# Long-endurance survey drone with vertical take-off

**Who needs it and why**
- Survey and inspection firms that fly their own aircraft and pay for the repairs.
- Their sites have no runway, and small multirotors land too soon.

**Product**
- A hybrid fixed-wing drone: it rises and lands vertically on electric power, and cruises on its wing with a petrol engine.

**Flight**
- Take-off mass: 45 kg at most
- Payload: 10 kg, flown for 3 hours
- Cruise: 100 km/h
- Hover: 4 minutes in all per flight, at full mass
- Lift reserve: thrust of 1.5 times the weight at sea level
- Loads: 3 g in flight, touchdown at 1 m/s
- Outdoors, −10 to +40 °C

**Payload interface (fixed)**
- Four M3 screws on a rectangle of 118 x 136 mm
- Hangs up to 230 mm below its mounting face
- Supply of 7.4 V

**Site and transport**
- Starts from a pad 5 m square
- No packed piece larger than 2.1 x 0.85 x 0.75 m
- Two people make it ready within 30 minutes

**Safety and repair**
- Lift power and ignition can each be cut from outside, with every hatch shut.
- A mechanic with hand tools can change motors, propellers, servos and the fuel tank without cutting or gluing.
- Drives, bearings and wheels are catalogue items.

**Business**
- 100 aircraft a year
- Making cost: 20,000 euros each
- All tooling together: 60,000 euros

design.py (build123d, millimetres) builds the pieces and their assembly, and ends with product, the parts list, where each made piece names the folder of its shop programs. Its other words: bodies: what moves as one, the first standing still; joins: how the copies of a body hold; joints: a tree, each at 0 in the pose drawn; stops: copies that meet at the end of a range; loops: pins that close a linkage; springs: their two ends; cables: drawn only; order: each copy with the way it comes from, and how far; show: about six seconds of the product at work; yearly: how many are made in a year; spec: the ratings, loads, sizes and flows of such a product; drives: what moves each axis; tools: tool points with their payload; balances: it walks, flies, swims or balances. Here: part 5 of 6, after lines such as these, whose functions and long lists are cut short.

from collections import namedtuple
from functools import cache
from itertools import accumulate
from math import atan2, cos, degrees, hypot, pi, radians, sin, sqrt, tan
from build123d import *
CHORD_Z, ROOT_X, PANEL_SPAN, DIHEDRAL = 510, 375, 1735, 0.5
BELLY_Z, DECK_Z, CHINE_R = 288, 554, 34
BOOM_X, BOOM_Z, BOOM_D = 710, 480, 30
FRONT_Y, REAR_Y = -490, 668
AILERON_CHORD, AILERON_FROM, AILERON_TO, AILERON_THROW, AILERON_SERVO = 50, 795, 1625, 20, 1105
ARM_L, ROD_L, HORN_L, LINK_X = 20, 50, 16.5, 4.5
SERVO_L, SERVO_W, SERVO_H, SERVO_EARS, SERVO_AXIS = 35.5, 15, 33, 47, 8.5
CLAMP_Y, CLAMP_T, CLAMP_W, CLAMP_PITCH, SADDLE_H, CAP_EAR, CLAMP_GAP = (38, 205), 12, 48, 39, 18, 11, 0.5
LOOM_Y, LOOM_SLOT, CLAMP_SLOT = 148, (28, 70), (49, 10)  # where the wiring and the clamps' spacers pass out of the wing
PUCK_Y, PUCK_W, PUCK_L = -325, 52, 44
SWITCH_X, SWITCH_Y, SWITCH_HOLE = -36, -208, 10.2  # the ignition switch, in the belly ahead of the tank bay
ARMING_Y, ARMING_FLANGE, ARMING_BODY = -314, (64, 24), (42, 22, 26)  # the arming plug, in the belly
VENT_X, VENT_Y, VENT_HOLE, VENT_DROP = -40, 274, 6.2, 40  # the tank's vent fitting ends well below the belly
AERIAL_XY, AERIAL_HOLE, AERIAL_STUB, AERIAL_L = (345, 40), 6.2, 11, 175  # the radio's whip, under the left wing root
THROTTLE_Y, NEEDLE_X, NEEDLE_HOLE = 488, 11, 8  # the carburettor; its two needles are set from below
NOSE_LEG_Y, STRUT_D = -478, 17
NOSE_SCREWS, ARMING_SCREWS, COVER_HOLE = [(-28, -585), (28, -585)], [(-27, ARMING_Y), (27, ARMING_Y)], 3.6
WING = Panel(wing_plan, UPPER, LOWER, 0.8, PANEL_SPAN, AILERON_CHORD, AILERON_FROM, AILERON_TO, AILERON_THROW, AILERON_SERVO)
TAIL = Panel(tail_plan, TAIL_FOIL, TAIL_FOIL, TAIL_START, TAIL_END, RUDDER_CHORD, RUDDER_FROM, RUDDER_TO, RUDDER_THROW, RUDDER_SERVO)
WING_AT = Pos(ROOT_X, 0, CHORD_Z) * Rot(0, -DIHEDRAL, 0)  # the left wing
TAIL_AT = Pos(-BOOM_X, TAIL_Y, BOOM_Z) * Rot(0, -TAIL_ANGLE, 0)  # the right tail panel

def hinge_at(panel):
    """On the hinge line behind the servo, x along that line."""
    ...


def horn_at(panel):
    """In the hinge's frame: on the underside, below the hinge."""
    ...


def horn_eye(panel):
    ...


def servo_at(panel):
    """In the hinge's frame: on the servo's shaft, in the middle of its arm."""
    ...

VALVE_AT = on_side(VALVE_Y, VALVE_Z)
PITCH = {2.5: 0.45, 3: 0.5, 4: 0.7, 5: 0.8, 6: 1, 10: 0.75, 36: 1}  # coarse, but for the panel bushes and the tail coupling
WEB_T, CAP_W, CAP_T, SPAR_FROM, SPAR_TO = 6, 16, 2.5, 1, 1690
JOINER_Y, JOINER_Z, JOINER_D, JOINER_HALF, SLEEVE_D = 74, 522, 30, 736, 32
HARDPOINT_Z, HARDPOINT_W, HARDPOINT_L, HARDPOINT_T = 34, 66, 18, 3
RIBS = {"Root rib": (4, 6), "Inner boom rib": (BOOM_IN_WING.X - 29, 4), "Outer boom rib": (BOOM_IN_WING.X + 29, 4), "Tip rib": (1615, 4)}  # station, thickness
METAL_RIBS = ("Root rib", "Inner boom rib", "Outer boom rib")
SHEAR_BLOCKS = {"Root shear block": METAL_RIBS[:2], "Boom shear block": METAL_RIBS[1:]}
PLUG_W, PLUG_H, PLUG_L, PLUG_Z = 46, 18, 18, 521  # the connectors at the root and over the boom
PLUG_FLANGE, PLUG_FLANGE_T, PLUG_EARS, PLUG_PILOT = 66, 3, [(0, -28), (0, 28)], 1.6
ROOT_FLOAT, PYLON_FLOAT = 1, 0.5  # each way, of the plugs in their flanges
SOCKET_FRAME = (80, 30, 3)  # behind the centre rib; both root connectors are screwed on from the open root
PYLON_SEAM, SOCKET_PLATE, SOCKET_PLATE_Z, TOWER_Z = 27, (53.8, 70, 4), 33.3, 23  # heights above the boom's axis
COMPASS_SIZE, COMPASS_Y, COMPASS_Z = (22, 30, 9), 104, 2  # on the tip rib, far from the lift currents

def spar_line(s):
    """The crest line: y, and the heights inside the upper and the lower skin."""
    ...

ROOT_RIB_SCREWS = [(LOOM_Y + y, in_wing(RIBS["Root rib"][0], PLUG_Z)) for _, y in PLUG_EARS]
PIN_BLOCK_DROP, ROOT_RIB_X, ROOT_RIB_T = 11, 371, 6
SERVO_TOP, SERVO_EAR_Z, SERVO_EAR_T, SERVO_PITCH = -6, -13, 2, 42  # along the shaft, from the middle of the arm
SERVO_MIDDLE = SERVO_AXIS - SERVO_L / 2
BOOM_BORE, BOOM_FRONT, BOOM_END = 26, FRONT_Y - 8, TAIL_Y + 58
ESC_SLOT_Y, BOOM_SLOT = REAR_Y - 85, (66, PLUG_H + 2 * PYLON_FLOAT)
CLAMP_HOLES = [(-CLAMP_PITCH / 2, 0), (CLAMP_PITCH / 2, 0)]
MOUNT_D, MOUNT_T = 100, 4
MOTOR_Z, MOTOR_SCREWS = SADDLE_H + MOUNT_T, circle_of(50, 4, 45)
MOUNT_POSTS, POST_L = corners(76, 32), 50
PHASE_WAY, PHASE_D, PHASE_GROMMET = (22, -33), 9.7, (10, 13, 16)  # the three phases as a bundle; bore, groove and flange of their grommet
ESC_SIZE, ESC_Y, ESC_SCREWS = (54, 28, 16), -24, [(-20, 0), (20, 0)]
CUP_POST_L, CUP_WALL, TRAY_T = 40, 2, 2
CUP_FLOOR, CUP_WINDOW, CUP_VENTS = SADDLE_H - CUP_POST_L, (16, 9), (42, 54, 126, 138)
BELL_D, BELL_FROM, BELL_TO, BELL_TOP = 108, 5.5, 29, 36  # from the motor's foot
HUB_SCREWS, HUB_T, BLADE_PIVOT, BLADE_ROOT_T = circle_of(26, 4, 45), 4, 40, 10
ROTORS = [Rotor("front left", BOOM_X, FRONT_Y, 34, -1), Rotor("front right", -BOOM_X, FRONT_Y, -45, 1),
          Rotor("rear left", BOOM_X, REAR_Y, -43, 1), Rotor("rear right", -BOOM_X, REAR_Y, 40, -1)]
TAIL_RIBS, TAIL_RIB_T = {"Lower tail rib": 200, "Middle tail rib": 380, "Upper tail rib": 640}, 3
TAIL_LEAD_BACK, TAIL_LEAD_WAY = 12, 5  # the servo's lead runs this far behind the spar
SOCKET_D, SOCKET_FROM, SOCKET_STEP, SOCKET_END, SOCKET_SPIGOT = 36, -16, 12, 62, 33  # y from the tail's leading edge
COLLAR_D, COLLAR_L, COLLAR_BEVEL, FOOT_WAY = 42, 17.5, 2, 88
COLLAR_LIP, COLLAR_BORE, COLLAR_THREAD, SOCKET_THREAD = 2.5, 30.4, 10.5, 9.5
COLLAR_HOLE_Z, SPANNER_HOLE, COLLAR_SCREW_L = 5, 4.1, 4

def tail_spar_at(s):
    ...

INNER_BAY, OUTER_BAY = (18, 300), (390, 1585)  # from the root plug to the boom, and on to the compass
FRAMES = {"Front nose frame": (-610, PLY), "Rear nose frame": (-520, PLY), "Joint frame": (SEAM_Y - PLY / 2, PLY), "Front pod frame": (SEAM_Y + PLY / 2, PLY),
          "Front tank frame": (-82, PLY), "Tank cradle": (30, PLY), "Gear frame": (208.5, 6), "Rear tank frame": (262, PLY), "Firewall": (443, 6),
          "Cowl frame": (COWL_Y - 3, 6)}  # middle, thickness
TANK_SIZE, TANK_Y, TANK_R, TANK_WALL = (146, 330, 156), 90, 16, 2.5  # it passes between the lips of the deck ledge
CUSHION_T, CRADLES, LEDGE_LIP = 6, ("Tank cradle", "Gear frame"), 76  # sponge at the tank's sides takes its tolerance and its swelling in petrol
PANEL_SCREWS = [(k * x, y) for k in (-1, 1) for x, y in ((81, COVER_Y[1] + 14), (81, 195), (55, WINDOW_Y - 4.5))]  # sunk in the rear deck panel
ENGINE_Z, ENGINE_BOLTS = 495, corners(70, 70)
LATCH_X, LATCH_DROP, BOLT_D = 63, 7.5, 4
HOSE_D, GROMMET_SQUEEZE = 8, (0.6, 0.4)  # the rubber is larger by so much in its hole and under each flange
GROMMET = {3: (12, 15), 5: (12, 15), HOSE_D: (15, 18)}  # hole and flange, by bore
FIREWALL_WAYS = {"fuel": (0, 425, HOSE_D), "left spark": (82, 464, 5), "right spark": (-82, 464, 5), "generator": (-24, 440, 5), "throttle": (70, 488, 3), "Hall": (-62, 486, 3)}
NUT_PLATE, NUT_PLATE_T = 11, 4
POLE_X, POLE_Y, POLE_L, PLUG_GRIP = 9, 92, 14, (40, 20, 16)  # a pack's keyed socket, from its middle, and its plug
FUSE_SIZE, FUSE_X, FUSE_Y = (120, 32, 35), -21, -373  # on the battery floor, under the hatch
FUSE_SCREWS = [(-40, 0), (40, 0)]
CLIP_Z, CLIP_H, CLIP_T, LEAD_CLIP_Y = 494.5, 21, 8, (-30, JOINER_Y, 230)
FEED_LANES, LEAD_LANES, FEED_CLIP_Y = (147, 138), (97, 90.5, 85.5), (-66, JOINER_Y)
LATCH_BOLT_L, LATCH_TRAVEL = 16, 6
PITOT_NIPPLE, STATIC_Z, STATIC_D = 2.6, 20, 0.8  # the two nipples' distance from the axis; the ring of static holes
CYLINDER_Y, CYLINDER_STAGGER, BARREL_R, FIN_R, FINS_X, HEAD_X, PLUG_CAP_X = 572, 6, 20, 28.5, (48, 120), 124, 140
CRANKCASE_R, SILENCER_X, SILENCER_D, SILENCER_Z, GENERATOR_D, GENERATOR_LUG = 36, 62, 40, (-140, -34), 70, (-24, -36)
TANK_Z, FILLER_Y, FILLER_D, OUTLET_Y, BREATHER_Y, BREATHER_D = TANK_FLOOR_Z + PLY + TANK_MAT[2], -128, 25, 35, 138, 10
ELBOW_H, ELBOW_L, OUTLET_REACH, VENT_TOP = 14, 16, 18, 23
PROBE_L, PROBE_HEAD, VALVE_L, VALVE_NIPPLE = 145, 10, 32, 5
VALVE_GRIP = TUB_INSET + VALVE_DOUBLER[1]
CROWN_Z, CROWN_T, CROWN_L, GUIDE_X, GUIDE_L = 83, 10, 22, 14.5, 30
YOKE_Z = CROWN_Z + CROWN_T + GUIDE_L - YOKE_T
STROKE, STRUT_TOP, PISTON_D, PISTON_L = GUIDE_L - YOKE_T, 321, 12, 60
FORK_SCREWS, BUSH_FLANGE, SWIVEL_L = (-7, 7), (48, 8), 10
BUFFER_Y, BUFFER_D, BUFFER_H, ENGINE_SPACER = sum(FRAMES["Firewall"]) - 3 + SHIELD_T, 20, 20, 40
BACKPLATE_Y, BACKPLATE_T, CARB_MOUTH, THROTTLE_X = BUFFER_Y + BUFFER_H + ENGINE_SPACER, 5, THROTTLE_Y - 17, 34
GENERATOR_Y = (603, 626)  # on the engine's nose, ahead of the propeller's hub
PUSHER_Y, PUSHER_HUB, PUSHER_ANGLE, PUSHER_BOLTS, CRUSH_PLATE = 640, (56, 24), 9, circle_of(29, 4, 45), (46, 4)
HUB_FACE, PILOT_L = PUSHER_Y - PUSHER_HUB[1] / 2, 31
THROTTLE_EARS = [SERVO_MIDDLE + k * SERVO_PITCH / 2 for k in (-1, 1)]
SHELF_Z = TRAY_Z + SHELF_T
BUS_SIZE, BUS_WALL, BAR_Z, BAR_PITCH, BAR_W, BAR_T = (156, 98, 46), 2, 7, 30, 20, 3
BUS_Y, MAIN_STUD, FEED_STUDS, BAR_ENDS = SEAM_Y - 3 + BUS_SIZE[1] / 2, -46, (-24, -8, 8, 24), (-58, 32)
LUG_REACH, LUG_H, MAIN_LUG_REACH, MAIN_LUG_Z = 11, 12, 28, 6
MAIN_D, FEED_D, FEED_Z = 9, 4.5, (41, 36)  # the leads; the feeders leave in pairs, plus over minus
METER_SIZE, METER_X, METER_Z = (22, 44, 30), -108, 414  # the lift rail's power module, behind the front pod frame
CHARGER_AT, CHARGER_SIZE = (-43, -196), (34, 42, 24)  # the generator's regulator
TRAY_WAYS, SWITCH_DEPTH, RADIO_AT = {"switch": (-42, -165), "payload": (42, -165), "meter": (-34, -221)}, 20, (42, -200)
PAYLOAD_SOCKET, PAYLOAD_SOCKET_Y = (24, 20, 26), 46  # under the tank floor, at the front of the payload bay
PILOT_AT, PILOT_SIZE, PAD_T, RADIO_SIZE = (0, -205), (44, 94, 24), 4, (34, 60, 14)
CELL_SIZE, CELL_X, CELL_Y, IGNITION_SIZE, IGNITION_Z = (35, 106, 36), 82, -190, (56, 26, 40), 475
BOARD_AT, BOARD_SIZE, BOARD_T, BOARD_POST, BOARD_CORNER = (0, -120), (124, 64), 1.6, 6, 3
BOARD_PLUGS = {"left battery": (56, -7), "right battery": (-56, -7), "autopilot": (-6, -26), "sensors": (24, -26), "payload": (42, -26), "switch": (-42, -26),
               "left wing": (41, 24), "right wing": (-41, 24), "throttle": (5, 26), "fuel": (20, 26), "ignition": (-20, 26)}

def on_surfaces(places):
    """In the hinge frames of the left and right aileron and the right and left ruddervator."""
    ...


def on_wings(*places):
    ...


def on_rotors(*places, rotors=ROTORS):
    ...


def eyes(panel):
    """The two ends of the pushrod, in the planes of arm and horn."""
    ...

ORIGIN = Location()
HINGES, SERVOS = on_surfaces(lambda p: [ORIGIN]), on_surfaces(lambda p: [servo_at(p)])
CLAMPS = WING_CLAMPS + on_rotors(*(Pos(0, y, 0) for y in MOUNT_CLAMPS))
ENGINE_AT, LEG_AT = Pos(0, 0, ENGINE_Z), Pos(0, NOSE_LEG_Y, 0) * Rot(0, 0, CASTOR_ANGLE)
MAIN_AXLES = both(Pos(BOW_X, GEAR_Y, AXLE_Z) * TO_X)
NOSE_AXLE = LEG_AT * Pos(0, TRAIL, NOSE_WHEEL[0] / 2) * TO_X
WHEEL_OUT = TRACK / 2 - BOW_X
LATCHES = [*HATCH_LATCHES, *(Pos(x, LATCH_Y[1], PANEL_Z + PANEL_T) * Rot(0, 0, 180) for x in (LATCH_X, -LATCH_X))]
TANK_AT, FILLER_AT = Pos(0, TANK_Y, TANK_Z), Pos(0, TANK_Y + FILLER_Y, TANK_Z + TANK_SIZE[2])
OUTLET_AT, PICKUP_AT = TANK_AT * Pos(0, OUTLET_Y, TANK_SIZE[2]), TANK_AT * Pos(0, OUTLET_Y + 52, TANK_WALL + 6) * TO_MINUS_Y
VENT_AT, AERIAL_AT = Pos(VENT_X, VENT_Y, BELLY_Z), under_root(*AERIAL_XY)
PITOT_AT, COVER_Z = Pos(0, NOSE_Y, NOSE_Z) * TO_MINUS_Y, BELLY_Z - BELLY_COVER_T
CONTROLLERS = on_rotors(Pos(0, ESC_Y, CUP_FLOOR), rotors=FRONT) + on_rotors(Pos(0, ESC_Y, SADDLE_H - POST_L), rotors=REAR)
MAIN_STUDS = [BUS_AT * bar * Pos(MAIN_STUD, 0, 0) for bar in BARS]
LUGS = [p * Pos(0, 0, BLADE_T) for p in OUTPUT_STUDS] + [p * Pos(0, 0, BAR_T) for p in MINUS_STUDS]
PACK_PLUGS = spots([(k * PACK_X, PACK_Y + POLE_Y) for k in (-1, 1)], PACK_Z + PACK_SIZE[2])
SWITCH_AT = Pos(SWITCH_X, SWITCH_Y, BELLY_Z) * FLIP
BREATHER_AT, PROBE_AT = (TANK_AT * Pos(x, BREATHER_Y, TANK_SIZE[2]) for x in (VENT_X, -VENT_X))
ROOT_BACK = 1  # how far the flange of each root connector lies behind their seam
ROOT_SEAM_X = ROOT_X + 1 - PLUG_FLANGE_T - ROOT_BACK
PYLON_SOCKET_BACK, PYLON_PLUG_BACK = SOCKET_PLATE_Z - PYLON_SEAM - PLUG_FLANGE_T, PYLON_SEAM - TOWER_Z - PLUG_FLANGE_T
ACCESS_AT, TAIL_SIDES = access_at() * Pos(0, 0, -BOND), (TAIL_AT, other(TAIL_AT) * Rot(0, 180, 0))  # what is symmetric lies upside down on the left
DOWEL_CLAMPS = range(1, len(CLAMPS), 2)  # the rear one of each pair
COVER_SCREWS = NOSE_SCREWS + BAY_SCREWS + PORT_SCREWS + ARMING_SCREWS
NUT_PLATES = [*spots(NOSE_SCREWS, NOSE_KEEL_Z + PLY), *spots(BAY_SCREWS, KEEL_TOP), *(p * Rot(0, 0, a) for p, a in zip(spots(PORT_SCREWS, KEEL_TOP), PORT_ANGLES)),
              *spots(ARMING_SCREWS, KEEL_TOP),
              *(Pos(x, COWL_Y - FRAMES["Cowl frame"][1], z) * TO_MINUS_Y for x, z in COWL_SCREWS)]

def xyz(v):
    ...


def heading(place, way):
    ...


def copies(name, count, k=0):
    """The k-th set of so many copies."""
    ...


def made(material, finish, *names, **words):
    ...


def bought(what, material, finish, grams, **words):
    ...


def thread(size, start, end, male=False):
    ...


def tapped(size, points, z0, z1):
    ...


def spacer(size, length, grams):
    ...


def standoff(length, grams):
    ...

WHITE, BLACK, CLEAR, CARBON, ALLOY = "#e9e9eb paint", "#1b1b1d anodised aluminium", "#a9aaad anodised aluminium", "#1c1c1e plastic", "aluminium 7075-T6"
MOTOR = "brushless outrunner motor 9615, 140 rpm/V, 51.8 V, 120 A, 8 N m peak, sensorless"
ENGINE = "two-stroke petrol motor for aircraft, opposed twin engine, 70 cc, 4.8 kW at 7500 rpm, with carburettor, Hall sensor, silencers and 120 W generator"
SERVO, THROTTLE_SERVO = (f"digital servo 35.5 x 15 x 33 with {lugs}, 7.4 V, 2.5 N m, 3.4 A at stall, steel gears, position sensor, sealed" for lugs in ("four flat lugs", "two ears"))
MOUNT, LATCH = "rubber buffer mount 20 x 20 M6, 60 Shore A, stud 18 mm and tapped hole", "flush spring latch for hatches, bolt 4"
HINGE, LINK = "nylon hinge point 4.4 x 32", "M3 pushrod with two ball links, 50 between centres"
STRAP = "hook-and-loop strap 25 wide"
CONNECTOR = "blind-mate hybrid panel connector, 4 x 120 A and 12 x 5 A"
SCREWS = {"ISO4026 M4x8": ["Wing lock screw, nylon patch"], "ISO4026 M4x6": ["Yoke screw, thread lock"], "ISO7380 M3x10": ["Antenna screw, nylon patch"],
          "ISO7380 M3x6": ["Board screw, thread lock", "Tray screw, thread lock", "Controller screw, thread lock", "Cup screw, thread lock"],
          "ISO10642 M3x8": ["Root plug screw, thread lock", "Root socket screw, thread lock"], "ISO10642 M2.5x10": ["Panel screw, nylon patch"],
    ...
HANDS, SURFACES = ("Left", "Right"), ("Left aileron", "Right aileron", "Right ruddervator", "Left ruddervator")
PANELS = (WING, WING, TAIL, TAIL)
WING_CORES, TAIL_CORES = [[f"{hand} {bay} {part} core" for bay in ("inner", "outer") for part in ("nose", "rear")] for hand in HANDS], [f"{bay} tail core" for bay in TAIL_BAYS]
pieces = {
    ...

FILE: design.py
    **made("PC", WHITE, "Left root fairing", "Right root fairing", "Deck", "Nose belly", "Left nose shell", "Right nose shell", "Hatch",
           *(f"{hand} {side} {panel} skin" for hand in HANDS for side in ("upper", "lower") for panel in ("wing", "tail"))),
    **made("ABS", "#dfe0e5 paint", "Centre cover", "Rear deck panel"),
    **made("ABS", "#26262a plastic", "Front belly cover", "Port cover", "Servo cover", "Cover tongue", "Cover rib"),
    **made("acetal (POM)", "#26262a plastic", "Payload cover", "Rear belly cover"),
    **made("ABS", WHITE, "Access panel"),
    **made("ABS V0", "#26262a plastic", "Bus lid"),
    **made("PA12", WHITE, "Nose tip", "Left winglet", "Right winglet", "Pylon", "Left tail foot", "Right tail foot", "Tail apex"),
    **made("PA12", WHITE, "Air scoop", "Cowl", inside="black paint"),
    **made("PA12", "black plastic", "Hatch tongue", "Left latch pad", "Right latch pad", "Cover latch pad", "Left servo frame", "Right servo frame", "Control horn", "Motor cup",
           "Bus box", "Access frame", "Feeder clip", "Lead clip", "Boom bush", *SHEAR_BLOCKS),
    **made("plywood", "plywood", *FRAMES, *(name for name in RIBS if name not in METAL_RIBS), *TAIL_RIBS, "Keel", "Nose keel", "Battery floor", "Tank floor", "Bearer", "Centre rib",
           "Deck ledge", "Spar web", "Socket plate", "Sleeve plug", "Avionics tray"),
    **made("spruce", "spruce", "Floor cleat", "Wing rear spar", "Tail rear spar"),
    **made("spruce", WHITE, *SURFACES),
    **made("HDPE", "#e8e4d8 plastic", "Fuel tank"),
    **made("stainless steel 304", "stainless steel 304", "Heat shield"),
    **made("aluminium 5052-H32", "plain aluminium", "Engine baffle", "Upper cylinder baffle", "Lower cylinder baffle", "Valve doubler"),
    **made("copper", "tin", "Bus bar"),
    **made("FR4", "green", "Power board"),
    **made(ALLOY, BLACK, "Gear bow", "Hub plate", "Controller tray", "Cup floor"),
    **made(ALLOY, "plain aluminium", "Hardpoint", "Crush plate", "Fork cheek"),
    **made(ALLOY, BLACK, "Clamp cap"),
    **made(ALLOY, BLACK, "Clamp saddle", threads=tapped(4, CLAMP_HOLES, SADDLE_H, CLAMP_GAP)),
    **made(ALLOY, BLACK, "Motor plate", threads=tapped(3, MOUNT_POSTS, 0, MOUNT_T)),
    **made(ALLOY, "plain aluminium", "Pin block", "Wing pin", "Gear plate", "Nose yoke", "Fork crown"),
    **made(ALLOY, "plain aluminium", "Nut plate", threads=tapped(3, [(0, 0)], 0, NUT_PLATE_T)),
    **made(ALLOY, "plain aluminium", "Panel nut plate", threads=tapped(2.5, [(0, 0)], 0, NUT_PLATE_T)),
    **made(ALLOY, "plain aluminium", "Socket frame", threads=tapped(3, PLUG_EARS, SOCKET_FRAME[2], 0)),
    **made(ALLOY, CLEAR, "Nose strut", *METAL_RIBS[1:]),
    **made(ALLOY, CLEAR, "Root rib", threads=[thread(3, (ROOT_RIB_T / 2, y, z), (-ROOT_RIB_T / 2, y, z)) for y, z in ROOT_RIB_SCREWS]),
    **made("aluminium 6061-T6", "#55565c anodised aluminium", "Tail socket", threads=[thread(SOCKET_D, (0, 0, SOCKET_FROM), (0, 0, SOCKET_FROM + SOCKET_THREAD), True)]),
    **made("aluminium 6061-T6", "#a0232a anodised aluminium", "Tail collar",
           threads=[*tapped(SOCKET_D, [(0, 0)], COLLAR_L, COLLAR_L - COLLAR_THREAD), thread(3, (0, COLLAR_D / 2, COLLAR_HOLE_Z), (0, (SOCKET_D - PITCH[SOCKET_D]) / 2, COLLAR_HOLE_Z))]),
    **made("aluminium 6061-T6", CLEAR, "Boom ring"),
    **made("acetal (POM)", "black plastic", "Leg bush"),
    **made("spring steel", "spring steel", "Nose spring"),
    **{name: {"bought": what} for what, names in SCREWS.items() for name in names},
    **{name: bought("large washer ISO 7093 M6, 6.4 x 18 x 1.6", "stainless steel", "stainless steel", 2.8) for name in ("Mount washer", "Axle washer")},
    "Wing pin washer": bought("large washer ISO 7093 M5, 5.3 x 15 x 1.2", "stainless steel", "stainless steel", 1.5),
    "Engine spacer": spacer(6, ENGINE_SPACER, 8.8), "Hardpoint spacer": spacer(4, HARDPOINT_Z - SADDLE_H, 1.55), "Hub spacer": spacer(3, BLADE_ROOT_T, 0.55),
    "Main axle collar": bought("steel spacer sleeve 18 x 6.2 x 16", "stainless steel", "stainless steel", 28),
    "Main axle sleeve": bought("steel spacer sleeve 12 x 6.2 x 36", "stainless steel", "stainless steel", 23),
    "Nose axle sleeve": bought("steel spacer sleeve 10 x 5.2 x 40", "stainless steel", "stainless steel", 18),
    "Board standoff": standoff(BOARD_POST, 0.4), "Tray post": standoff(POST_L, 3.6), "Cup post": standoff(CUP_POST_L, 2.9),
    **{f"{name} screw, thread lock": bought(f"shoulder screw 6 x {length}, M5, ISO 7379", "stainless steel", "stainless steel", grams, threads=[thread(5, (0, 0, -2.4), (0, 0, -9.5), True)])
       for name, length, grams in (("Guide", GUIDE_L, 10.4), ("Swivel", SWIVEL_L, 6))},
    "Nose piston": bought("hardened stainless dowel pin 12 x 60, ISO 8734 C1", "stainless steel", "stainless steel", 53),
    "Circlip": bought("shaft circlip DIN 471 12 x 1, groove 11.5 x 1.1", "spring steel", "blackened spring steel", 0.5, flexible=True),
    "Boom": bought("roll-wrapped carbon fibre tube 30 x 26, cut, slotted and drilled to order", "carbon fibre", CARBON, 490),
    "Boom doubler": bought("roll-wrapped carbon fibre tube 25.9 x 22, cut, slotted and drilled to order", "carbon fibre", CARBON, 61),
    "Wing joiner": bought("roll-wrapped carbon fibre tube 30 x 24, ground", "carbon fibre", CARBON, 575),
    "Centre sleeve": bought("carbon fibre tube 32 x 30.1, 271 long", "carbon fibre", CARBON, 39),
    "Boom liner": bought("glass fibre tube 21.9 x 21.3, 1055 long, slotted to order", "glass fibre", "#c9d2c0 plastic", 40),
    "Slot guard": bought("edging strip for sheet 2, 120 long", "TPE", "black plastic", 0.5, flexible=True),
    "Wing sleeve": bought("carbon fibre tube 36 x 30.1, wound at 45 degrees, 370 long", "carbon fibre", CARBON, 175),
    **{f"{hand} wing tape": bought("glass fibre tape 30 wide, laid in epoxy, 1690 long", "glass fibre", "#c9d2c0 plastic", 34, flexible=True) for hand in HANDS},
    "Tail tape": bought("glass fibre tape 20 wide, laid in epoxy, 780 long", "glass fibre", "#c9d2c0 plastic", 12, flexible=True),
    "Loom guard": bought("edging strip for sheet 4, 125 long", "TPE", "black plastic", 0.6, flexible=True),
    **{f"{hand} cowl liner": bought("self-adhesive heat barrier, aluminised glass cloth 0.5", "glass fibre", "plain aluminium", 14, flexible=True) for hand in HANDS},
    "Tail spar": bought("carbon fibre tube 10 x 8", "carbon fibre", CARBON, 38),
    "Spar cap": bought("pultruded carbon fibre strip 16 x 2.5", "carbon fibre", CARBON, 105),
    "Lift motor base": bought(MOTOR, "aluminium", BLACK, 100, threads=tapped(4, MOTOR_SCREWS, 0, 8)),
    "Lift motor stator": bought(MOTOR, "copper", "copper", 390),
    "Lift motor rotor": bought(MOTOR, "aluminium", BLACK, 270, threads=tapped(3, HUB_SCREWS, BELL_TOP, BELL_TOP - 8)),
    "Propeller blade CCW": bought("bolt-on carbon propeller blade 26.4 x 10, anticlockwise", "carbon fibre", CARBON, 48),
    "Propeller blade CW": bought("bolt-on carbon propeller blade 26.4 x 10, clockwise", "carbon fibre", CARBON, 48),
    "Speed controller": bought("brushless speed controller 14S, 51.8 V, 120 A", "aluminium", "#5a5b60 anodised aluminium", 75, threads=tapped(3, ESC_SCREWS, 0, 6)),
    "Engine": bought(ENGINE, "aluminium", "#3b3a38 paint", 1650, threads=[thread(2.5, (45, THROTTLE_Y, z), (42, THROTTLE_Y, z)) for z in THROTTLE_EARS]),
    "Crankshaft": bought(ENGINE, "steel", "steel", 520, threads=tapped(5, PUSHER_BOLTS, HUB_FACE, HUB_FACE - 14) + tapped(5, [(0, 0)], HUB_FACE + PILOT_L, HUB_FACE + PILOT_L - 13)),
    "Throttle valve": bought(ENGINE, "brass", "brass", 8),
    "Generator stator": bought(ENGINE, "copper", "copper", 130), "Generator rotor": bought(ENGINE, "steel", "blackened steel", 120),
    "Generator regulator": bought("three-phase rectifier and charger for two 2S packs, two outputs of 8.2 V 6 A", "aluminium", BLACK, 60),
    "Ignition unit": bought("twin-cylinder CDI ignition unit, 7.4 V 1 A, shielded", "aluminium", "plain aluminium", 165),
    "Pusher propeller": bought("beech pusher propeller 26 x 11", "beech", "#d9a566 paint", 170),
    "Spinner": bought("aluminium spinner 70 with one central bolt M5", "aluminium", BLACK, 55),
    "Rubber mount stud": bought(MOUNT, "zinc steel", "zinc steel", 8.6, threads=[thread(6, (0, 0, 0), (0, 0, -18), True)]),
    "Rubber mount": bought(MOUNT, "rubber CR", "black", 5.6),
    "Rubber mount plate": bought(MOUNT, "zinc steel", "zinc steel", 5.8, threads=tapped(6, [(0, 0)], BUFFER_H, BUFFER_H - 6)),
    "Servo": bought(SERVO, "aluminium", BLACK, 38), "Servo arm": bought(SERVO, "aluminium", "plain aluminium", 4),
    "Throttle servo": bought(THROTTLE_SERVO, "aluminium", BLACK, 38), "Throttle servo output": bought(THROTTLE_SERVO, "aluminium", "plain aluminium", 4),
    "Hinge tongue": bought(HINGE, "PA6", "white plastic", 0.3), "Hinge fork": bought(HINGE, "PA6", "white plastic", 0.3),
    "Pushrod": bought(LINK, "PA6", "black plastic", 3.5), "Link ball": bought(LINK, "brass", "nickel", 0.7),
    "Latch case": bought(LATCH, "aluminium", "plain aluminium", 6), "Latch bolt": bought(LATCH, "stainless steel", "stainless steel", 2),
    "Main wheel hub": bought("model aircraft wheel 124 x 42, bore 12", "aluminium", "plain aluminium", 85), "Main tyre": bought("model aircraft wheel 124 x 42, bore 12", "rubber", "black rubber", 130),
    "Nose wheel hub": bought("model aircraft wheel 78 x 32, bore 10", "aluminium", "plain aluminium", 40), "Nose tyre": bought("model aircraft wheel 78 x 32, bore 10", "rubber", "black rubber", 50),
    "Pitot tube": bought("pitot-static tube 5 x 40 with flange and two nipples 3", "stainless steel", "stainless steel", 12), "Pitot cap": bought("soft end cap for tube 5", "TPE", "#b01e28 plastic", 0.5),
    "GNSS antenna": bought("multi-band GNSS patch antenna 52 x 44", "ABS", "black plastic", 45, threads=tapped(3, [(-16, 0), (16, 0)], 0, 7)),
    **{f"{place} socket": bought(f"{CONNECTOR}, female, flange set back {back:.1f}", "PA6", "black plastic", 32) for place, back in (("Root", ROOT_BACK), ("Pylon", PYLON_SOCKET_BACK))},
    # the plugs float in the bushes of their flanges, which aren't drawn
    **{f"{place} plug": bought(f"{CONNECTOR}, male, floating {play} each way, flange set back {back:.1f}", "PA6", "black plastic", 36)
       for place, play, back in (("Root", ROOT_FLOAT, ROOT_BACK), ("Pylon", PYLON_FLOAT, PYLON_PLUG_BACK))},
    **{name: bought(f"sealing grommet, hole {GROMMET[bore][0]}, wall 6.5, bore {bore}", "rubber FKM", "black rubber", 2) for name, bore in (("Grommet", 5), ("Signal grommet", 3), ("Hose grommet", HOSE_D))},
    "Phase grommet": bought("cable grommet, hole 13, wall 4, bore 10", "rubber CR", "black rubber", 0.7),
    "Boom connector": bought("coaxial connector insert 6.3, 3 poles, 5 A, female", "PA6", "black plastic", 7), "Tail plug": bought("coaxial connector insert 6.3, 3 poles, 5 A, male", "PA6", "black plastic", 6),
    "Lift battery": bought("lithium polymer battery 7S 25.9 V 18 Ah 25C, with keyed socket, protection and thermistor", "lithium polymer", "#30343c plastic", 2450),
    "Battery plug": bought("keyed two-pole battery plug, 400 A, with two contacts for the thermistor", "PA6", "black plastic", 45),
    "Avionics battery": bought("lithium polymer battery 2S 7.4 V 7 Ah, with protection and thermistor", "lithium polymer", "#30343c plastic", 280),
    "Tank strap": bought(f"{STRAP}, 750 long", "fabric", "black", 16, flexible=True), "Battery strap": bought(f"{STRAP}, 550 long", "fabric", "black", 13, flexible=True),
    "Avionics strap": bought(f"{STRAP}, 250 long", "fabric", "black", 5, flexible=True),
    "Filler neck": bought("fuel tank bung 25 with filler seat", "rubber NBR", "black rubber", 7), "Filler cap": bought("fuel filler plug for a seat of 18", "aluminium", "#a0232a anodised aluminium", 20),
    **{name: bought(f"fuel tank bung {hole} with an elbow, nipples 5 for hose 5 x 8", "rubber NBR", "black rubber", grams) for name, hole, grams in (("Tank outlet", FILLER_D, 10), ("Tank vent", BREATHER_D, 4))},
    "Vent fitting": bought("bulkhead tank vent M6 with pipe 40 long, nipple 5 for hose 5 x 8", "aluminium", "plain aluminium", 4, threads=[thread(6, (0, 0, 0), (0, 0, 11), True)]),
    "Fuel pickup": bought("weighted fuel pickup with filter", "brass", "brass", 12),
    "Fuel level probe": bought("capacitive fuel level probe 145 long, 5 V, in a tank grommet 10", "rubber NBR", "black rubber", 20),
    "Fuelling valve": bought("self-sealing three-way fuelling valve for petrol, bush M10 x 0.75, hose nipples 5", "aluminium", "plain aluminium", 16, threads=[thread(10, (0, 0, -VALVE_GRIP), (0, 0, 7), True)]),
    "Main fuse": bought("ANL fuse 400 A 80 V in a covered holder with M8 studs", "PA6", "black plastic", 150, threads=tapped(4, FUSE_SCREWS, 0, 8)),
    "Branch fuse": bought("MIDI bolt-down fuse 100 A 70 V, ISO 8820-5", "copper", "#2c58a8 plastic", 5),
    "Cable lug": bought("right-angle cable lug M5, 10 AWG", "copper", "tin", 3.5), "Main cable lug": bought("tubular cable lug M8, 4 AWG", "copper", "tin", 12),
    "Power module": bought("in-line power module 60 V 400 A: current, voltage and two thermistors, CAN", "PA6", "black plastic", 60),
    "Arming socket": bought("keyed anti-spark connector, 400 A, flanged socket", "PA6", "black plastic", 50),
    "Arming plug": bought("keyed anti-spark connector, 400 A, latching loop plug", "PA6", "#b01e28 plastic", 45),
    "Payload socket": bought("keyed round socket in a housing, 4 poles, 5 A", "PA6", "black plastic", 12),
    "Compass": bought("three-axis compass module, 5 V, CAN", "ABS", "black plastic", 7),
    # its button latches in and out; it is drawn in one with the body
    "Ignition switch": bought("flush latching push switch, 3 A, sealed, bush M10 x 0.75", "stainless steel", "stainless steel", 7, threads=[thread(10, (0, 0, 0), (0, 0, -14), True)]),
    "Tank pad": bought("self-adhesive foam strip 120 x 12 x 5", "foam", "grey", 1),
    "Tank mat": bought("self-adhesive NBR sponge strip 290 x 20 x 3", "foam", "black", 2.5),
    **{f"{end} tank cushion": bought(f"NBR sponge edge channel for sheet {FRAMES[name][1]}, 6 thick, 114 long", "foam", "black", 2) for end, name in zip(("Front", "Rear"), CRADLES)},
    "Battery mat": bought("self-adhesive foam sheet 136 x 150 x 2, punched", "foam", "grey", 4),
    "Damping pad": bought("self-adhesive damping pad 84 x 44 x 4", "foam", "grey", 3),
    "Autopilot": bought("autopilot with two inertial units, barometer, airspeed sensor, RTK receiver and CAN, 5 V 3 W", "ABS", "#d9641e plastic", 110),
    "Data radio": bought("data and command link, 5 V 4 W", "aluminium", BLACK, 45),
    "Aerial socket": bought("coaxial bulkhead socket, threaded M6 at both ends", "brass", "nickel", 4, threads=[thread(6, (0, 0, 0), (0, 0, -AERIAL_STUB), True), thread(6, (0, 0, 1.5), (0, 0, 8.5), True)]),
    "Whip aerial": bought("whip aerial 175 long, 900 MHz, M6", "TPE", "black plastic", 12, threads=tapped(6, [(0, 0)], 0, 8)),
}

BLADES = [copies(f"Propeller blade {'CCW' if r.hand > 0 else 'CW'}", 2, k // 2) for k, r in enumerate(ROTORS)]
linked = lambda k, end: [f"{name}-{2 * k + end}" for name in ("Link ball", "Link screw", "Link nut")]
FORK = ["Nose piston-1", "Fork crown-1", *copies("Guide screw, thread lock", 2), *copies("Fork cheek", 2), *copies("Fork screw, thread lock", 4),
        "Nose axle sleeve-1", "Nose axle bolt-1", "Nose axle nut-1"]
bodies = {"airframe": ["Pod shell-1"], "pusher": ["Crankshaft-1", "Generator rotor-1", "Pusher propeller-1", "Crush plate-1", *copies("Propeller bolt, nylon patch", 4), "Spinner-1", "Spinner bolt, nylon patch-1"],
          "throttle": ["Throttle valve-1", "Throttle servo output-1"], "nose leg": ["Nose strut-1", "Nose yoke-1", *copies("Yoke screw, thread lock", 2), "Swivel screw, thread lock-1", "Nose spring-1"],
          "nose fork": FORK, "nose wheel": ["Nose wheel hub-1", "Nose tyre-1"]}
joints = [{"name": "pusher", "type": "hinge", "on": "airframe", "moves": "pusher", "at": [0, PUSHER_Y, ENGINE_Z], "axis": [0, -1, 0]},
          {"name": "throttle", "type": "hinge", "on": "airframe", "moves": "throttle", "at": [0, THROTTLE_Y, ENGINE_Z], "axis": [1, 0, 0], "range": [0, 75]},
          {"name": "nose castor", "type": "hinge", "on": "airframe", "moves": "nose leg", "at": [0, NOSE_LEG_Y, STRUT_TOP], "axis": [0, 0, 1]},
          {"name": "nose spring", "type": "slide", "on": "nose leg", "moves": "nose fork", "at": [0, NOSE_LEG_Y, YOKE_Z], "axis": [0, 0, 1], "range": [0, STROKE]},
          {"name": "nose wheel", "type": "hinge", "on": "nose fork", "moves": "nose wheel", "at": xyz(NOSE_AXLE), "axis": heading(LEG_AT, (1, 0, 0))}]
drives = [{"joint": "pusher", "by": ["Engine-1", "Crankshaft-1"], "rated": 5, "peak": 6.5, "speed": 7500 * 6},
          {"joint": "throttle", "by": ["Throttle servo-1", "Throttle servo output-1"], "rated": 0.8, "peak": 2.5, "speed": 400}]
loops = []
for k, hand in enumerate(("left", "right")):
    bodies[f"{hand} wheel"] = [f"Main wheel hub-{k + 1}", f"Main tyre-{k + 1}"]
    joints.append({"name": f"{hand} wheel", "type": "hinge", "on": "airframe", "moves": f"{hand} wheel", "at": xyz(MAIN_AXLES[k] * Pos(0, 0, WHEEL_OUT)), "axis": [1, 0, 0]})
for k, r in enumerate(ROTORS):
    name = f"{r.name} rotor"
    bodies[name] = [*(c for piece, count in (("Lift motor rotor", 1), ("Bearing inner ring", 2), ("Circlip", 1), ("Hub plate", 2), ("Hub spacer", 4),
                                             ("Hub screw, thread lock", 4), ("Hub bolt", 2), ("Hub nut", 2)) for c in copies(piece, count, k)), *BLADES[k]]
    joints.append({"name": name, "type": "hinge", "on": "airframe", "moves": name, "at": [r.x, r.y, BOOM_Z + MOTOR_Z], "axis": [0, 0, r.hand]})
    drives.append({"joint": name, "by": [f"Lift motor stator-{k + 1}", f"Lift motor rotor-{k + 1}"], "rated": 4.2, "peak": 8, "speed": 6200 * 6})
for k, (piece, panel) in enumerate(zip(SURFACES, PANELS)):
    name, axis, (arm_eye, horn) = piece.lower(), heading(HINGES[k], (1, 0, 0)), on_surfaces(lambda p: [q * Pos(LINK_X, 0, 0) for q in eyes(p)])[2 * k:2 * k + 2]
    lever = horn_eye(panel).length / ARM_L
    bodies |= {name: [f"{piece}-1", *copies("Hinge fork", 4, k), f"Control horn-{k + 1}", *copies("Horn screw", 2, k), *linked(k, 2)],
               f"{name} servo arm": [f"Servo arm-{k + 1}", *linked(k, 1)], f"{name} pushrod": [f"Pushrod-{k + 1}"]}
    joints += [{"name": name, "type": "hinge", "on": "airframe", "moves": name, "at": xyz(HINGES[k]), "axis": axis, "range": [-panel.throw, panel.throw]},
               {"name": f"{name} servo", "type": "hinge", "on": "airframe", "moves": f"{name} servo arm", "at": xyz(SERVOS[k]), "axis": axis},
               {"name": f"{name} link", "type": "hinge", "on": f"{name} servo arm", "moves": f"{name} pushrod", "at": xyz(arm_eye), "axis": axis}]
    loops.append({"between": [f"{name} pushrod", name], "at": xyz(horn), "axis": axis})
    # the servo's torque and speed as they reach the surface through arm, pushrod and horn
    drives.append({"joint": name, "by": [f"Servo-{k + 1}", f"Servo arm-{k + 1}"], "rated": round(0.8 * lever, 1), "peak": round(2.5 * lever, 1), "speed": round(400 / lever)})
# The hatch and the centre cover have no hinge: with their two bolts drawn back they tilt on their tongues and come away, as in the order below.
for k, name in enumerate(f"{hand} {lid} latch" for lid in ("hatch", "cover") for hand in ("left", "right")):
    bodies[name] = [f"Latch bolt-{k + 1}"]
    joints.append({"name": name, "type": "slide", "on": "airframe", "moves": name, "at": xyz(LATCHES[k] * Pos(0, 0, -LATCH_DROP)), "axis": heading(LATCHES[k], (0, -1, 0)),
                   "range": [0, LATCH_TRAVEL], "holds_by": [f"Latch case-{k + 1}", f"Latch bolt-{k + 1}"]})


def join(kind, one, *others):
    return [[one, two, kind] for two in others]


POD_FRAMES, FAIRINGS, BAFFLES = [f"{name}-1" for name in list(FRAMES)[3:]], [f"{hand} root fairing-1" for hand in HANDS], ["Upper cylinder baffle-1", "Lower cylinder baffle-1"]
GROMMETS, PANEL_NUTS = [*copies("Grommet", 3), *copies("Signal grommet", 2), "Hose grommet-1"], copies("Panel nut plate", len(PANEL_SCREWS))
NOSE_FRAMES, TANK_FRAMES = [f"{name}-1" for name in list(FRAMES)[:3]], POD_FRAMES[1:5]
NOSE_NUTS, KEEL_NUTS, COWL_NUTS = (copies("Nut plate", len(NUT_PLATES))[a:b] for a, b in ((0, len(NOSE_SCREWS)), (len(NOSE_SCREWS), len(COVER_SCREWS)), (len(COVER_SCREWS), None)))
joins = [*join("glue", "Pod shell-1", "Keel-1", "Valve doubler-1", *POD_FRAMES, *FAIRINGS),
         *join("glue", "Deck-1", "Deck ledge-1", "Air scoop-1", "Front pod frame-1", "Firewall-1", "Cowl frame-1", *FAIRINGS, *copies("Bearer", 2), *copies("Centre rib", 2)),
         *join("glue", "Deck ledge-1", "Front tank frame-1", "Rear tank frame-1", *PANEL_NUTS), *join("glue", "Centre cover-1", "Cover tongue-1", *copies("Cover latch pad", 2), *copies("Cover rib", 2)),
         *join("glue", "Hatch-1", "Left latch pad-1", "Right latch pad-1"), *join("glue", "Cowl-1", "Left cowl liner-1", "Right cowl liner-1", *BAFFLES),
         *join("glue", "Keel-1", "Gear plate-1", "Floor cleat-2", *TANK_FRAMES, *KEEL_NUTS),
         *join("glue", "Nose keel-1", *NOSE_NUTS), *join("glue", "Cowl frame-1", "Engine baffle-1", *COWL_NUTS), *join("snap", "Firewall-1", *GROMMETS),
         *join("glue", "Tank pad-1", "Front tank frame-1"), *join("glue", "Tank pad-2", "Rear tank frame-1"),
         *join("glue", "Tank cradle-1", *copies("Front tank cushion", 2)), *join("glue", "Gear frame-1", *copies("Rear tank cushion", 2)),
         *join("glue", "Firewall-1", "Heat shield-1", "Ignition unit-1", "Floor cleat-2", *FAIRINGS), *join("glue", "Tank floor-1", "Payload socket-1", *copies("Tank mat", 2), *TANK_FRAMES),
         *join("glue", "Avionics tray-1", "Joint frame-1", "Front pod frame-1", "Front tank frame-1", "Bus box-1", "Damping pad-1", "Data radio-1", "Generator regulator-1"), *join("glue", "Damping pad-1", "Autopilot-1"),
         *join("glue", "Bus box-1", *copies("Bus bar", 2), *copies("Terminal screw", len(FEED_STUDS), 2)),
         *join("glue", "Nose belly-1", "Nose keel-1", "Nose tip-1", *NOSE_FRAMES), *join("glue", "Battery floor-1", "Floor cleat-1", "Battery mat-1", *NOSE_FRAMES[:2]),
         *join("glue", "Joint frame-1", "Floor cleat-1", "Front pod frame-1"), *join("glue", "Front pod frame-1", "Power module-1"), *join("glue", "Nose keel-1", "Rear nose frame-1"),
         *join("press", "Pitot tube-1", "Pitot cap-1"), *join("press", "Arming socket-1", "Arming plug-1"),
         *join("press", "Lift battery-2", "Battery plug-1"), *join("press", "Lift battery-1", "Battery plug-2"),
         *([f"Clamp saddle-{k + 1}", f"Saddle dowel-{n}", "press"] for n, k in enumerate(DOWEL_CLAMPS, 1)),
         *join("snap", "Fuel tank-1", "Filler neck-1", "Tank outlet-1", "Tank vent-1", "Fuel level probe-1"), *join("press", "Filler neck-1", "Filler cap-1"), *join("press", "Fork crown-1", "Nose piston-1"),
         *(j for k in (1, 2) for j in [[f"Tank strap-{k}", "Fuel tank-1", "tie"], *join("tie", f"Battery strap-{k}", *copies("Lift battery", 2)), *join("tie", f"Avionics strap-{k}", f"Avionics battery-{k}", "Avionics tray-1")])]
for k, hand in enumerate(HANDS):
    n, tail_hand, blocks = k + 1, HANDS[1 - k], [f"{name}-{k + 1}" for name in SHEAR_BLOCKS]
    ribs, wing_skins, tail_skins = [f"{name}-{n}" for name in RIBS], *([f"{h} {side} {panel} skin-1" for side in ("lower", "upper")] for h, panel in ((hand, "wing"), (tail_hand, "tail")))
    boom_ribs, tail_ribs = ribs[1:3], [f"{name}-{n}" for name in TAIL_RIBS]
    joins += [*join("glue", f"{hand} nose shell-1", "Nose belly-1", "Nose tip-1", *NOSE_FRAMES),
              *join("glue", f"Bearer-{n}", *TANK_FRAMES, f"Centre sleeve-{n}", *copies("Feeder clip", len(FEED_CLIP_Y), k), *copies("Lead clip", len(LEAD_CLIP_Y), k)),
              *join("glue", f"Centre rib-{n}", FAIRINGS[k], f"Centre sleeve-{n}", f"Pin block-{n}", f"Socket frame-{n}"), *join("glue", *wing_skins), *join("glue", *tail_skins),
              *join("glue", f"Spar web-{n}", *ribs, *blocks, *copies("Spar cap", 2, k)), *join("glue", f"Wing sleeve-{n}", *ribs[:3], *blocks, f"Sleeve plug-{n}"),
              *([rib, guard, "glue"] for rib, guard in zip(boom_ribs, copies("Loom guard", 2, k))), *join("glue", ribs[-1], f"Compass-{n}"),
              *join("glue", f"Socket plate-{n}", *boom_ribs), *join("glue", wing_skins[0], f"{hand} servo frame-1", f"Access frame-{n}"), *join("glue", tail_skins[0], f"{HANDS[k]} servo frame-2"),
              *join("glue", f"Tail spar-{n}", f"{tail_hand} tail foot-1", "Tail apex-1", *tail_ribs), *join("glue", f"Tail socket-{n}", f"{tail_hand} tail foot-1", f"Tail plug-{n}"),
              *join("glue", f"Boom-{n}", *(f"{name}-{n}" for name in ("Boom ring", "Boom doubler", "Boom connector", "Boom bush", "Slot guard", "Pylon"))),
              *join("glue", f"Boom liner-{n}", f"Boom doubler-{n}", f"Boom bush-{n}"), *join("glue", f"Cup floor-{n}", f"Motor cup-{n}")]
    for skin, cap in zip(wing_skins, copies("Spar cap", 2, k)):
        joins += join("glue", skin, cap, *ribs, *(f"{name}-1" for name in WING_CORES[k]), f"Wing rear spar-{n}", f"{hand} winglet-1", f"{hand} wing tape-1")
    for skin in tail_skins:
        joins += join("glue", skin, *tail_ribs, *(f"{name}-{n}" for name in TAIL_CORES), f"Tail rear spar-{n}", f"Tail tape-{n}", f"{tail_hand} tail foot-1", "Tail apex-1")
    for hardpoint in copies("Hardpoint", 2, k):
        joins += join("glue", hardpoint, *boom_ribs)
for k, piece in enumerate(SURFACES):
    joins += [*join("glue", f"{piece}-1", f"Control horn-{k + 1}", *copies("Hinge fork", 4, k)), *join("glue", f"{'Wing' if k < 2 else 'Tail'} rear spar-{k % 2 + 1}", *copies("Hinge tongue", 4, k))]
for k in range(4):
    joins += [*join("press", f"Lift motor base-{k + 1}", *copies("Bearing outer ring", 2, k)), *join("press", f"Lift motor rotor-{k + 1}", *copies("Bearing inner ring", 2, k)),
              *join("snap", f"Motor plate-{k + 1}", f"Phase grommet-{k + 1}")]
for k, place in enumerate(CLAMPS):
    joins += [[f"Clamp {part}-{k + 1}", f"Boom-{1 if place.position.X > 0 else 2}", "clamp"] for part in ("saddle", "cap")]


def cable(d, colour, *points, mirror=False):
    """Straight runs between the points, with bends of a good three diameters."""
    points = [p.position if isinstance(p, Location) else Vector(p) for p in points]
    points = [Vector(-p.X if mirror else p.X, p.Y, p.Z) for p in points]
    ways = [(b - a).normalized() for a, b in zip(points, points[1:])]
    through = [(points[0], ways[0])]
    for corner, before, after in zip(points[1:], ways, ways[1:]):
        lead = max(3.1 * d * tan(radians(before.get_angle(after)) / 2), d)
        through += [(corner - before * lead, before), (corner + after * lead, after)]
    return {"d": d, "finish": f"{colour} rubber", "through": [["airframe", xyz(p), xyz(way)] for p, way in [*through, (points[-1], ways[-1])]]}


def pair(d, colour, *points):
    return [cable(d, colour, *points, mirror=m) for m in (False, True)]

def lead(colours, *points, d=1.2, sides=(False,)):
    """Cores that run side by side."""
    points = [p.position if isinstance(p, Location) else Vector(p) for p in points]
    shifts = [Vector(1, 1, 1) * 0.75 * d for _ in points]
    for end, beside in ((0, 1), (-1, -2)):
        way = (points[end] - points[beside]).normalized()
        shifts[end] -= way * shifts[end].dot(way)
    return [cable(d, colour, *(p + s * (k - (len(colours) - 1) / 2) for p, s in zip(points, shifts)), mirror=m) for k, colour in enumerate(colours) for m in sides]


def from_board(plug, z):
    x, y = (a + b for a, b in zip(BOARD_AT, BOARD_PLUGS[plug]))
    return (x, y, SHELF_Z + BOARD_POST + BOARD_T), (x, y, z)


def from_pack(k, pole, z):
    """Up from the right (0) or left (1) pack's plug; its plus pole (1) lies to the right of its minus (-1)."""
    x, y, top = PACK_PLUGS[k].position
    return (x - pole * POLE_X, y, top + PLUG_GRIP[2]), (x - pole * POLE_X, y, z)


def from_arming(side, z):
    return [(side * POLE_X, ARMING_Y, height) for height in (COVER_Z + ARMING_BODY[2], z)]


def into_bus(k, reach):
    """Along the barrel of the plus (0) or minus (1) bar's main lug."""
    return [MAIN_STUDS[k] * Pos(-out, 0, BAR_T + MAIN_LUG_Z) for out in (reach, MAIN_LUG_REACH)]


def to_root(x, y, z):
    return (x, y, z), (ROOT_SEAM_X - PLUG_L, y, z)


def feeder(k, pole):
    """The k-th of the left side, from its fuse (0) or the minus bar (1) to the root socket; the two poles run one on the other, so that their fields cancel."""
    lug, lane, way = LUGS[(pole + 1) * len(FEED_STUDS) - 1 - k], FEED_LANES[k], 1 - 2 * pole
    x, y, z = (lug * Pos(0, -LUG_REACH, LUG_H)).position
    out, low, turn, contact = SHELF_Z + FEED_Z[pole], CLIP_Z + 2.4 * way, BUS_Y + BUS_SIZE[1] / 2 + 15 + 7 * k, LOOM_Y + 16 * (2 * k - 1)
    return [(x, y, z), (x, y, out), (x, turn, out), (lane, turn + 14, out + 12), (lane, FEED_CLIP_Y[0] - 20, low), (lane, contact, low), *to_root(280, contact, PLUG_Z + 4.2 * way)]


def beside_tank(plug, lane, z, end):
    """From the board's rear edge into a lane of the lead clips."""
    start, top = from_board(plug, z)
    return start, top, (lane, top[1], z), (lane, LEAD_CLIP_Y[0] - 15, CLIP_Z), (lane, end, CLIP_Z)


def through_firewall(way, *stations):
    return [(FIREWALL_WAYS[way][0], y, FIREWALL_WAYS[way][1]) for y in stations]


def behind_web(z, *stations):
    """In the left wing, between the spar's web and the foam."""
    return [WING_AT * Pos(s, spar_line(s)[0] + (WEB_T + CAP_W) / 4, z) for s in stations]


def from_root(y, s):
    """From the root plug over the pylon's socket and through both boom ribs."""
    return (ROOT_SEAM_X + PLUG_L, y, PLUG_Z + 7), (ROOT_X + s, y, PLUG_Z + 7)


def into_boom(y, x, z):
    """Down from the pylon's plug."""
    return (BOOM_X + x, y, BOOM_Z + PYLON_SEAM - PLUG_L), (BOOM_X + x, y, BOOM_Z + z)


def to_pylon(y):
    """From the root plug through the ribs."""
    return (ROOT_SEAM_X + PLUG_L, y, PLUG_Z + 0.5), (BOOM_X - PLUG_H / 2 - 0.4, y, PLUG_Z + 0.5)


def into_servo(panel, at):
    return [at * hinge_at(panel) * servo_at(panel) * Pos(x, SERVO_MIDDLE, 4.5) for x in (-60, SERVO_TOP - SERVO_H)]


# Rails
# 51.8 V, 155 A in hover at 45 kg and 350 A at full thrust (4 x 191 N at 6200 rpm): two lift batteries in series on keyed plugs, 4 AWG through the
#   400 A fuse, the arming plug in the belly and the power module to the bus bars; from there one 10 AWG pair for each motor (89 A at most), behind a
#   100 A fuse of its own and on its own 120 A contacts in the root and pylon connectors, to its 120 A speed controller, and three phases on.
#   Pulling the arming plug cuts all lift drives.
# 7.4 V, 4 A in cruise and 20 A with all five servos stalled: two avionics batteries, joined by diodes on the power board. The engine's 120 W generator
#   keeps both charged through the regulator (8.2 V, 6 A each); if it fails, they last three hours. Each servo has its own fuse and its own pair of
#   22 AWG leads. So has the payload socket, and the ignition unit, which is fed through the ignition switch and the board's fail-safe transistor
#   and reads the engine's Hall sensor.
# 5 V, 1.5 A: the board's regulator, fed from each battery by a fuse and a diode of its own; to the autopilot, and from it to the data radio and the
#   GNSS antenna; through a fuse each to the two compasses in the wing tips and to the fuel level probe.
# The autopilot's ten outputs pass through the board to the controllers, the servos and the ignition cut. It reads both avionics batteries, the engine's
#   speed and the fuel level through the board, and by CAN the compasses, the payload and the power module (lift current, voltage, pack thermistors).
TWO_CORES, THREE_CORES, BOTH_SIDES = ("red", "black"), ("white", "red", "black"), (False, True)
ESC_TOP, ESC_REAR, REAR_LEAD_Z = BOOM_Z + CUP_FLOOR + ESC_SIZE[2], REAR_Y + ESC_Y - ESC_SIZE[1] / 2, BOOM_Z + SADDLE_H - POST_L + 8
CHARGER_TOP, CELL_TOP, GENERATOR_Z = SHELF_Z + CHARGER_SIZE[2], SHELF_Z + CELL_SIZE[2], ENGINE_Z + GENERATOR_LUG[1]
PILOT_TOP, IGNITION_Y = SHELF_Z + PAD_T + PILOT_SIZE[2], FRAMES["Firewall"][0] - 3 - IGNITION_SIZE[1]
FUSE_IN, FUSE_OUT, METER_SIDE = FUSE_X - FUSE_SIZE[0] / 2, FUSE_Y + FUSE_SIZE[1] / 2, METER_X + METER_SIZE[0] / 2
cables = [
    cable(MAIN_D, "red", *from_pack(0, 1, 476), (FUSE_IN - 28, FUSE_Y, 476), (FUSE_IN - 28, FUSE_Y, 356), (FUSE_IN, FUSE_Y, 356)),
    cable(MAIN_D, "red", (POLE_X, FUSE_OUT, 360), *from_arming(1, 360)[::-1]),
    cable(MAIN_D, "red", *from_arming(-1, 385), (METER_X, ARMING_Y, 385), (METER_X, ARMING_Y, METER_Z)),
    cable(MAIN_D, "red", (METER_X, ARMING_Y, METER_Z + METER_SIZE[2]), *into_bus(0, MAIN_STUD - METER_X)),
    cable(MAIN_D, "black", *from_pack(0, -1, 475), *from_pack(1, 1, 475)[::-1]),
    cable(MAIN_D, "black", *from_pack(1, -1, 490), (97, -343, 487), *into_bus(1, 65)),
    *(c for k in range(2) for pole, colour in enumerate(TWO_CORES) for c in pair(FEED_D, colour, *feeder(k, pole))),
    *pair(6, "grey", *beside_tank("left wing", LEAD_LANES[0], CLIP_Z, JOINER_Y + 22), *to_root(LEAD_LANES[0], LOOM_Y, PLUG_Z)),
    *(c for d, colour, y, x, z in ((FEED_D, "red", -20, -4.2, -5), (FEED_D, "black", -13, 4.2, -5), (2.5, "grey", -7, 0, -7.5))
      for c in [*pair(d, colour, *to_pylon(LOOM_Y + y)), *pair(d, colour, *to_pylon(LOOM_Y - y)),
                *pair(d, colour, *into_boom(LOOM_Y + y, x, z), (BOOM_X + x, BOOM_FRONT + 60, BOOM_Z + z), (BOOM_X + x, BOOM_FRONT - 8, BOOM_Z + z + 4.5), (BOOM_X + x, BOOM_FRONT - 14, ESC_TOP)),
                *pair(d, colour, *into_boom(LOOM_Y - y, x, z), (BOOM_X + x, ESC_SLOT_Y - 14, BOOM_Z + z), (BOOM_X + x, ESC_SLOT_Y + 16, REAR_LEAD_Z), (BOOM_X + x, ESC_REAR, REAR_LEAD_Z))]),
    *(cable(PHASE_D, "black", esc * Pos(PHASE_WAY[0], PHASE_WAY[1] - ESC_Y, ESC_SIZE[2]), motor) for esc, motor in zip(CONTROLLERS, on_rotors(Pos(*PHASE_WAY, MOTOR_Z + 2.5)))),
    *lead(THREE_CORES, *to_pylon(LOOM_Y + 2), sides=BOTH_SIDES), *lead(THREE_CORES, *into_boom(LOOM_Y + 20, 4, 3), (BOOM_X + 4, BOOM_END - 14, BOOM_Z + 3), sides=BOTH_SIDES),
    *lead(THREE_CORES, *from_root(LOOM_Y - 2.5, OUTER_BAY[0] - 8), *behind_web(5, OUTER_BAY[0] - 8, AILERON_SERVO - 60), *into_servo(WING, WING_AT), sides=BOTH_SIDES),
    *lead(THREE_CORES, (-BOOM_X, BOOM_END + 14, BOOM_Z), *(TAIL_AT * Pos(s, FOOT_WAY, 0) for s in (0, 32)),
          *(TAIL_AT * Pos(tail_spar_at(s)) * Pos(0, TAIL_LEAD_BACK, 0) for s in (60, TAIL_RIBS["Middle tail rib"] + 8)), *into_servo(TAIL, TAIL_AT), sides=BOTH_SIDES),
    *pair(2.5, "grey", *from_root(LOOM_Y - 7.5, OUTER_BAY[0] - 14), *behind_web(14, OUTER_BAY[0] - 14), *behind_web(8, OUTER_BAY[1] + 17),
          WING_AT * Pos(OUTER_BAY[1] + 17, COMPASS_Y - COMPASS_SIZE[1] / 2, 8)),
    *lead(TWO_CORES, (CELL_X, CELL_Y + CELL_SIZE[1] / 2, 495), (CELL_X, -127, 495), *from_board("left battery", 495)[::-1], d=2.8, sides=BOTH_SIDES),
    cable(4, "grey", (-6, -173, PILOT_TOP), (-6, -173, 507), *from_board("autopilot", 507)[::-1]),
    cable(3, "grey", (14, -172, PILOT_TOP), (14, -172, 504), *from_board("sensors", 504)[::-1]),
    *lead(("red", "red"), SWITCH_AT * Pos(0, 0, -SWITCH_DEPTH), (SWITCH_X, SWITCH_Y, 415), (*TRAY_WAYS["switch"], 445), (*TRAY_WAYS["switch"], 492), *from_board("switch", 492)[::-1]),
    cable(3, "grey", *from_board("payload", 492), (*TRAY_WAYS["payload"], 492), (*TRAY_WAYS["payload"], 445), (66, -165, 420), (66, -165, 319), (60, -60, 319), (0, 10, 319),
          (0, PAYLOAD_SOCKET_Y - PAYLOAD_SOCKET[1] / 2, 319)),
    cable(3, "grey", (METER_SIDE, -325, 436), (TRAY_WAYS["meter"][0], -325, 436), (*TRAY_WAYS["meter"], 436), (*TRAY_WAYS["meter"], 503), *((-14, TRAY_WAYS["meter"][1], z) for z in (503, PILOT_TOP))),
    *(cable(2, "grey", p * Pos(0, PLUG_GRIP[1] / 2, 6), (p.position.X, y, z), (METER_SIDE, y, z)) for p, y, z in zip(PACK_PLUGS, (-339, -333), (420, 424))),
    cable(3, "grey", (36, -195, SHELF_Z + RADIO_SIZE[2]), (36, -195, 504), (14, -195, 504), (14, -195, PILOT_TOP)),
    cable(3, "black", (0, PUCK_Y, DECK_Z + 0.1), (0, PUCK_Y, 535), (0, -230, 535), (0, -230, PILOT_TOP)),
    cable(3, "black", (52, -205, SHELF_Z + RADIO_SIZE[2]), (52, -205, 521), (160, -130, 521), *(AERIAL_AT * Pos(0, 0, z) for z in (-25, -AERIAL_STUB))),
    cable(3, "grey", *beside_tank("throttle", LEAD_LANES[1], 506, 275), *through_firewall("throttle", 400, THROTTLE_Y - SERVO_W / 2)),
    cable(3, "grey", *beside_tank("ignition", -LEAD_LANES[2], 501, 275), (-15, 380, 500), (-15, IGNITION_Y, 500)),
    cable(2.5, "grey", *beside_tank("fuel", LEAD_LANES[2], 501, 185), *(PROBE_AT * Pos(x, 0, z) for x, z in ((30, 26), (0, 26), (0, PROBE_HEAD)))),
    cable(5, "black", *((GENERATOR_LUG[0], y, z) for y, z in ((GENERATOR_Y[0], GENERATOR_Z), (552, GENERATOR_Z), (532, 445))), *through_firewall("generator", 470, 410),
          *((-LEAD_LANES[1], y, CLIP_Z) for y in (290, LEAD_CLIP_Y[0] - 12)), (-86, -80, 517), *((CHARGER_AT[0], y, z) for y, z in ((-150, 517), (-200, 517), (-200, CHARGER_TOP)))),
    *(cable(3, "grey", (x, -182, CHARGER_TOP), (x, -182, 513), (k * CELL_X, -172, 513), (k * CELL_X, -172, CELL_TOP)) for k in (-1, 1) for x in [CHARGER_AT[0] + 9 * k]),
    cable(3, "grey", (-IGNITION_SIZE[0] / 2, 428, FIREWALL_WAYS["Hall"][1]), *through_firewall("Hall", 428, 468), (-40, 485, 486), (-40, BACKPLATE_Y, 486)),
    *(cable(5, "grey", (k * IGNITION_SIZE[0] / 2, 419, 500), (k * FIREWALL_WAYS["left spark"][0], 419, 500), *through_firewall(f"{hand} spark", 419, 532),
            *((k * (HEAD_X + PLUG_CAP_X) / 2, y, ENGINE_Z) for y in (532, CYLINDER_Y + k * CYLINDER_STAGGER - 8))) for k, hand in ((1, "left"), (-1, "right"))),
    # hoses 5 x 8: the tank's vent to its fitting in the belly, and fuel from the pickup through the fuelling valve to the carburettor
    cable(HOSE_D, "yellow", *(BREATHER_AT * Pos(0, y, ELBOW_H) for y in (ELBOW_L, VENT_Y - TANK_Y - BREATHER_Y)), VENT_AT * Pos(0, 0, VENT_TOP)),
    cable(HOSE_D, "yellow", PICKUP_AT * Pos(0, 0, 20), TANK_AT * Pos(0, OUTLET_Y, TANK_WALL + 6), OUTLET_AT * Pos(0, 0, -OUTLET_REACH)),
    cable(HOSE_D, "yellow", *(OUTLET_AT * Pos(0, y, ELBOW_H) for y in (ELBOW_L, 180)), *(VALVE_AT * Pos(-VALVE_NIPPLE, 0, -z) for z in (VALVE_L + 70, VALVE_L))),
    cable(HOSE_D, "yellow", *(VALVE_AT * Pos(VALVE_NIPPLE, 0, -z) for z in (VALVE_L, VALVE_L + 60)), *through_firewall("fuel", 400, THROTTLE_Y), (0, THROTTLE_Y, ENGINE_Z - 27)),
    # total and static pressure, from the pitot-static tube to the airspeed sensor and the barometer
    *pair(4, "white", *(PITOT_AT * Pos(PITOT_NIPPLE, 0, z) for z in (-24, -60)), *((PITOT_NIPPLE, y, z) for y, z in ((-640, 446), (-560, 446), (-365, 520), (-243, 520), (-243, PILOT_TOP)))),
]

ABOVE, BELOW, AFT, AHEAD, PORT, STARBOARD = (0, 0, 1), (0, 0, -1), (0, 1, 0), (0, -1, 0), (1, 0, 0), (-1, 0, 0)
FORK_LEFT, FORK_RIGHT = heading(LEG_AT, PORT), heading(LEG_AT, STARBOARD)


def put(what, way=None, travel=40, **words):
    step = {"put": [what] if isinstance(what, str) else list(what), **words}
    return step | {"from": list(way), "travel": travel} if way else step


def aside(name, steps, way=None, travel=40, **words):
    """Built on the bench, then put in as one."""
    return [{"group": name, "steps": steps}, put(f"@{name}", way, travel, **words)]


def surface_steps(k):
    """Hinges, control surface, servo and linkage."""
    out = 1 if k % 2 == 0 else -1
    aft, down, along, back, under = (*(heading(HINGES[k], v) for v in (AFT, BELOW, (out, 0, 0), (-out, 0, 0))), heading(HINGES[k] * horn_at(PANELS[k]), BELOW))
    return [*(put(halves, aft) for halves in zip(copies("Hinge tongue", 4, k), copies("Hinge fork", 4, k))), put(f"{SURFACES[k]}-1", aft, 60),
            put([f"Servo-{k + 1}", f"Servo arm-{k + 1}"], down), put(copies("Servo screw", 4, k), down), put(f"Servo cover-{k + 1}", down), put(copies("Servo cover screw", 4, k), down),
            put(f"Control horn-{k + 1}", under), put(copies("Horn screw", 2, k), under), put([f"Pushrod-{k + 1}", *copies("Link ball", 2, k)], along, 15),
            put(copies("Link screw", 2, k), along, 20), put(copies("Link nut", 2, k), back, 10)]


def doweled(k):
    """The k-th saddle that has a dowel."""
    return [put(f"Clamp saddle-{DOWEL_CLAMPS[k] + 1}"), put(f"Saddle dowel-{k + 1}", ABOVE, 10)]


def wing_steps(k):
    n, hand, at, out, back = k + 1, HANDS[k], on_wings(ORIGIN)[k], (PORT, STARBOARD)[k], (STARBOARD, PORT)[k]
    up, down, along = (heading(at, v) for v in (ABOVE, BELOW, out))
    root = [put(f"Root rib-{n}"), put(f"Wing pin-{n}", back), put(f"Wing pin washer-{n}", out, 20), put(f"Wing pin screw, thread lock-{n}", out, 20)]
    return [put(f"{hand} lower wing skin-1"), put([f"{hand} wing tape-1", f"Spar cap-{2 * k + 1}"], up), put(f"Spar web-{n}", up, 60),
            *aside(f"{hand} root rib", root, up, 60), put([f"{name}-{n}" for name in list(RIBS)[1:]], up, 60),
            put(copies("Hardpoint", 2, k), out, 70), put(copies("Loom guard", 2, k), along, 10), put([f"{name}-{n}" for name in (*SHEAR_BLOCKS, "Compass")], up),
            *aside(f"{hand} sleeve", [put(f"Wing sleeve-{n}"), put(f"Sleeve plug-{n}", out, 10)], back, 380),
            put(f"Socket plate-{n}", up), put(f"Pylon socket-{n}", down), put(copies("Pylon socket screw", 2, k), down),
            put(copies("Hardpoint spacer", 4, k), BELOW), put(f"Clamp saddle-{2 * k + 1}", BELOW), *aside(f"{hand} saddle", doweled(k), BELOW),
            put(copies("Hardpoint screw, thread lock", 4, k), ABOVE), put([f"Wing rear spar-{n}", f"{hand} servo frame-1", f"Spar cap-{2 * k + 2}"], up, 60),
            put([f"{name}-1" for name in WING_CORES[k]], up, 60), put(f"{hand} upper wing skin-1", up, 60), put(f"{hand} winglet-1", along),
            put(f"Root plug-{n}", back), put(copies("Root plug screw, thread lock", 2, k), back, 20),
            put(f"Access frame-{n}", down), put(f"Access panel-{n}", down), put(copies("Access screw", 4, k), heading(on_wings(ACCESS_AT)[k], BELOW)), *surface_steps(k)]
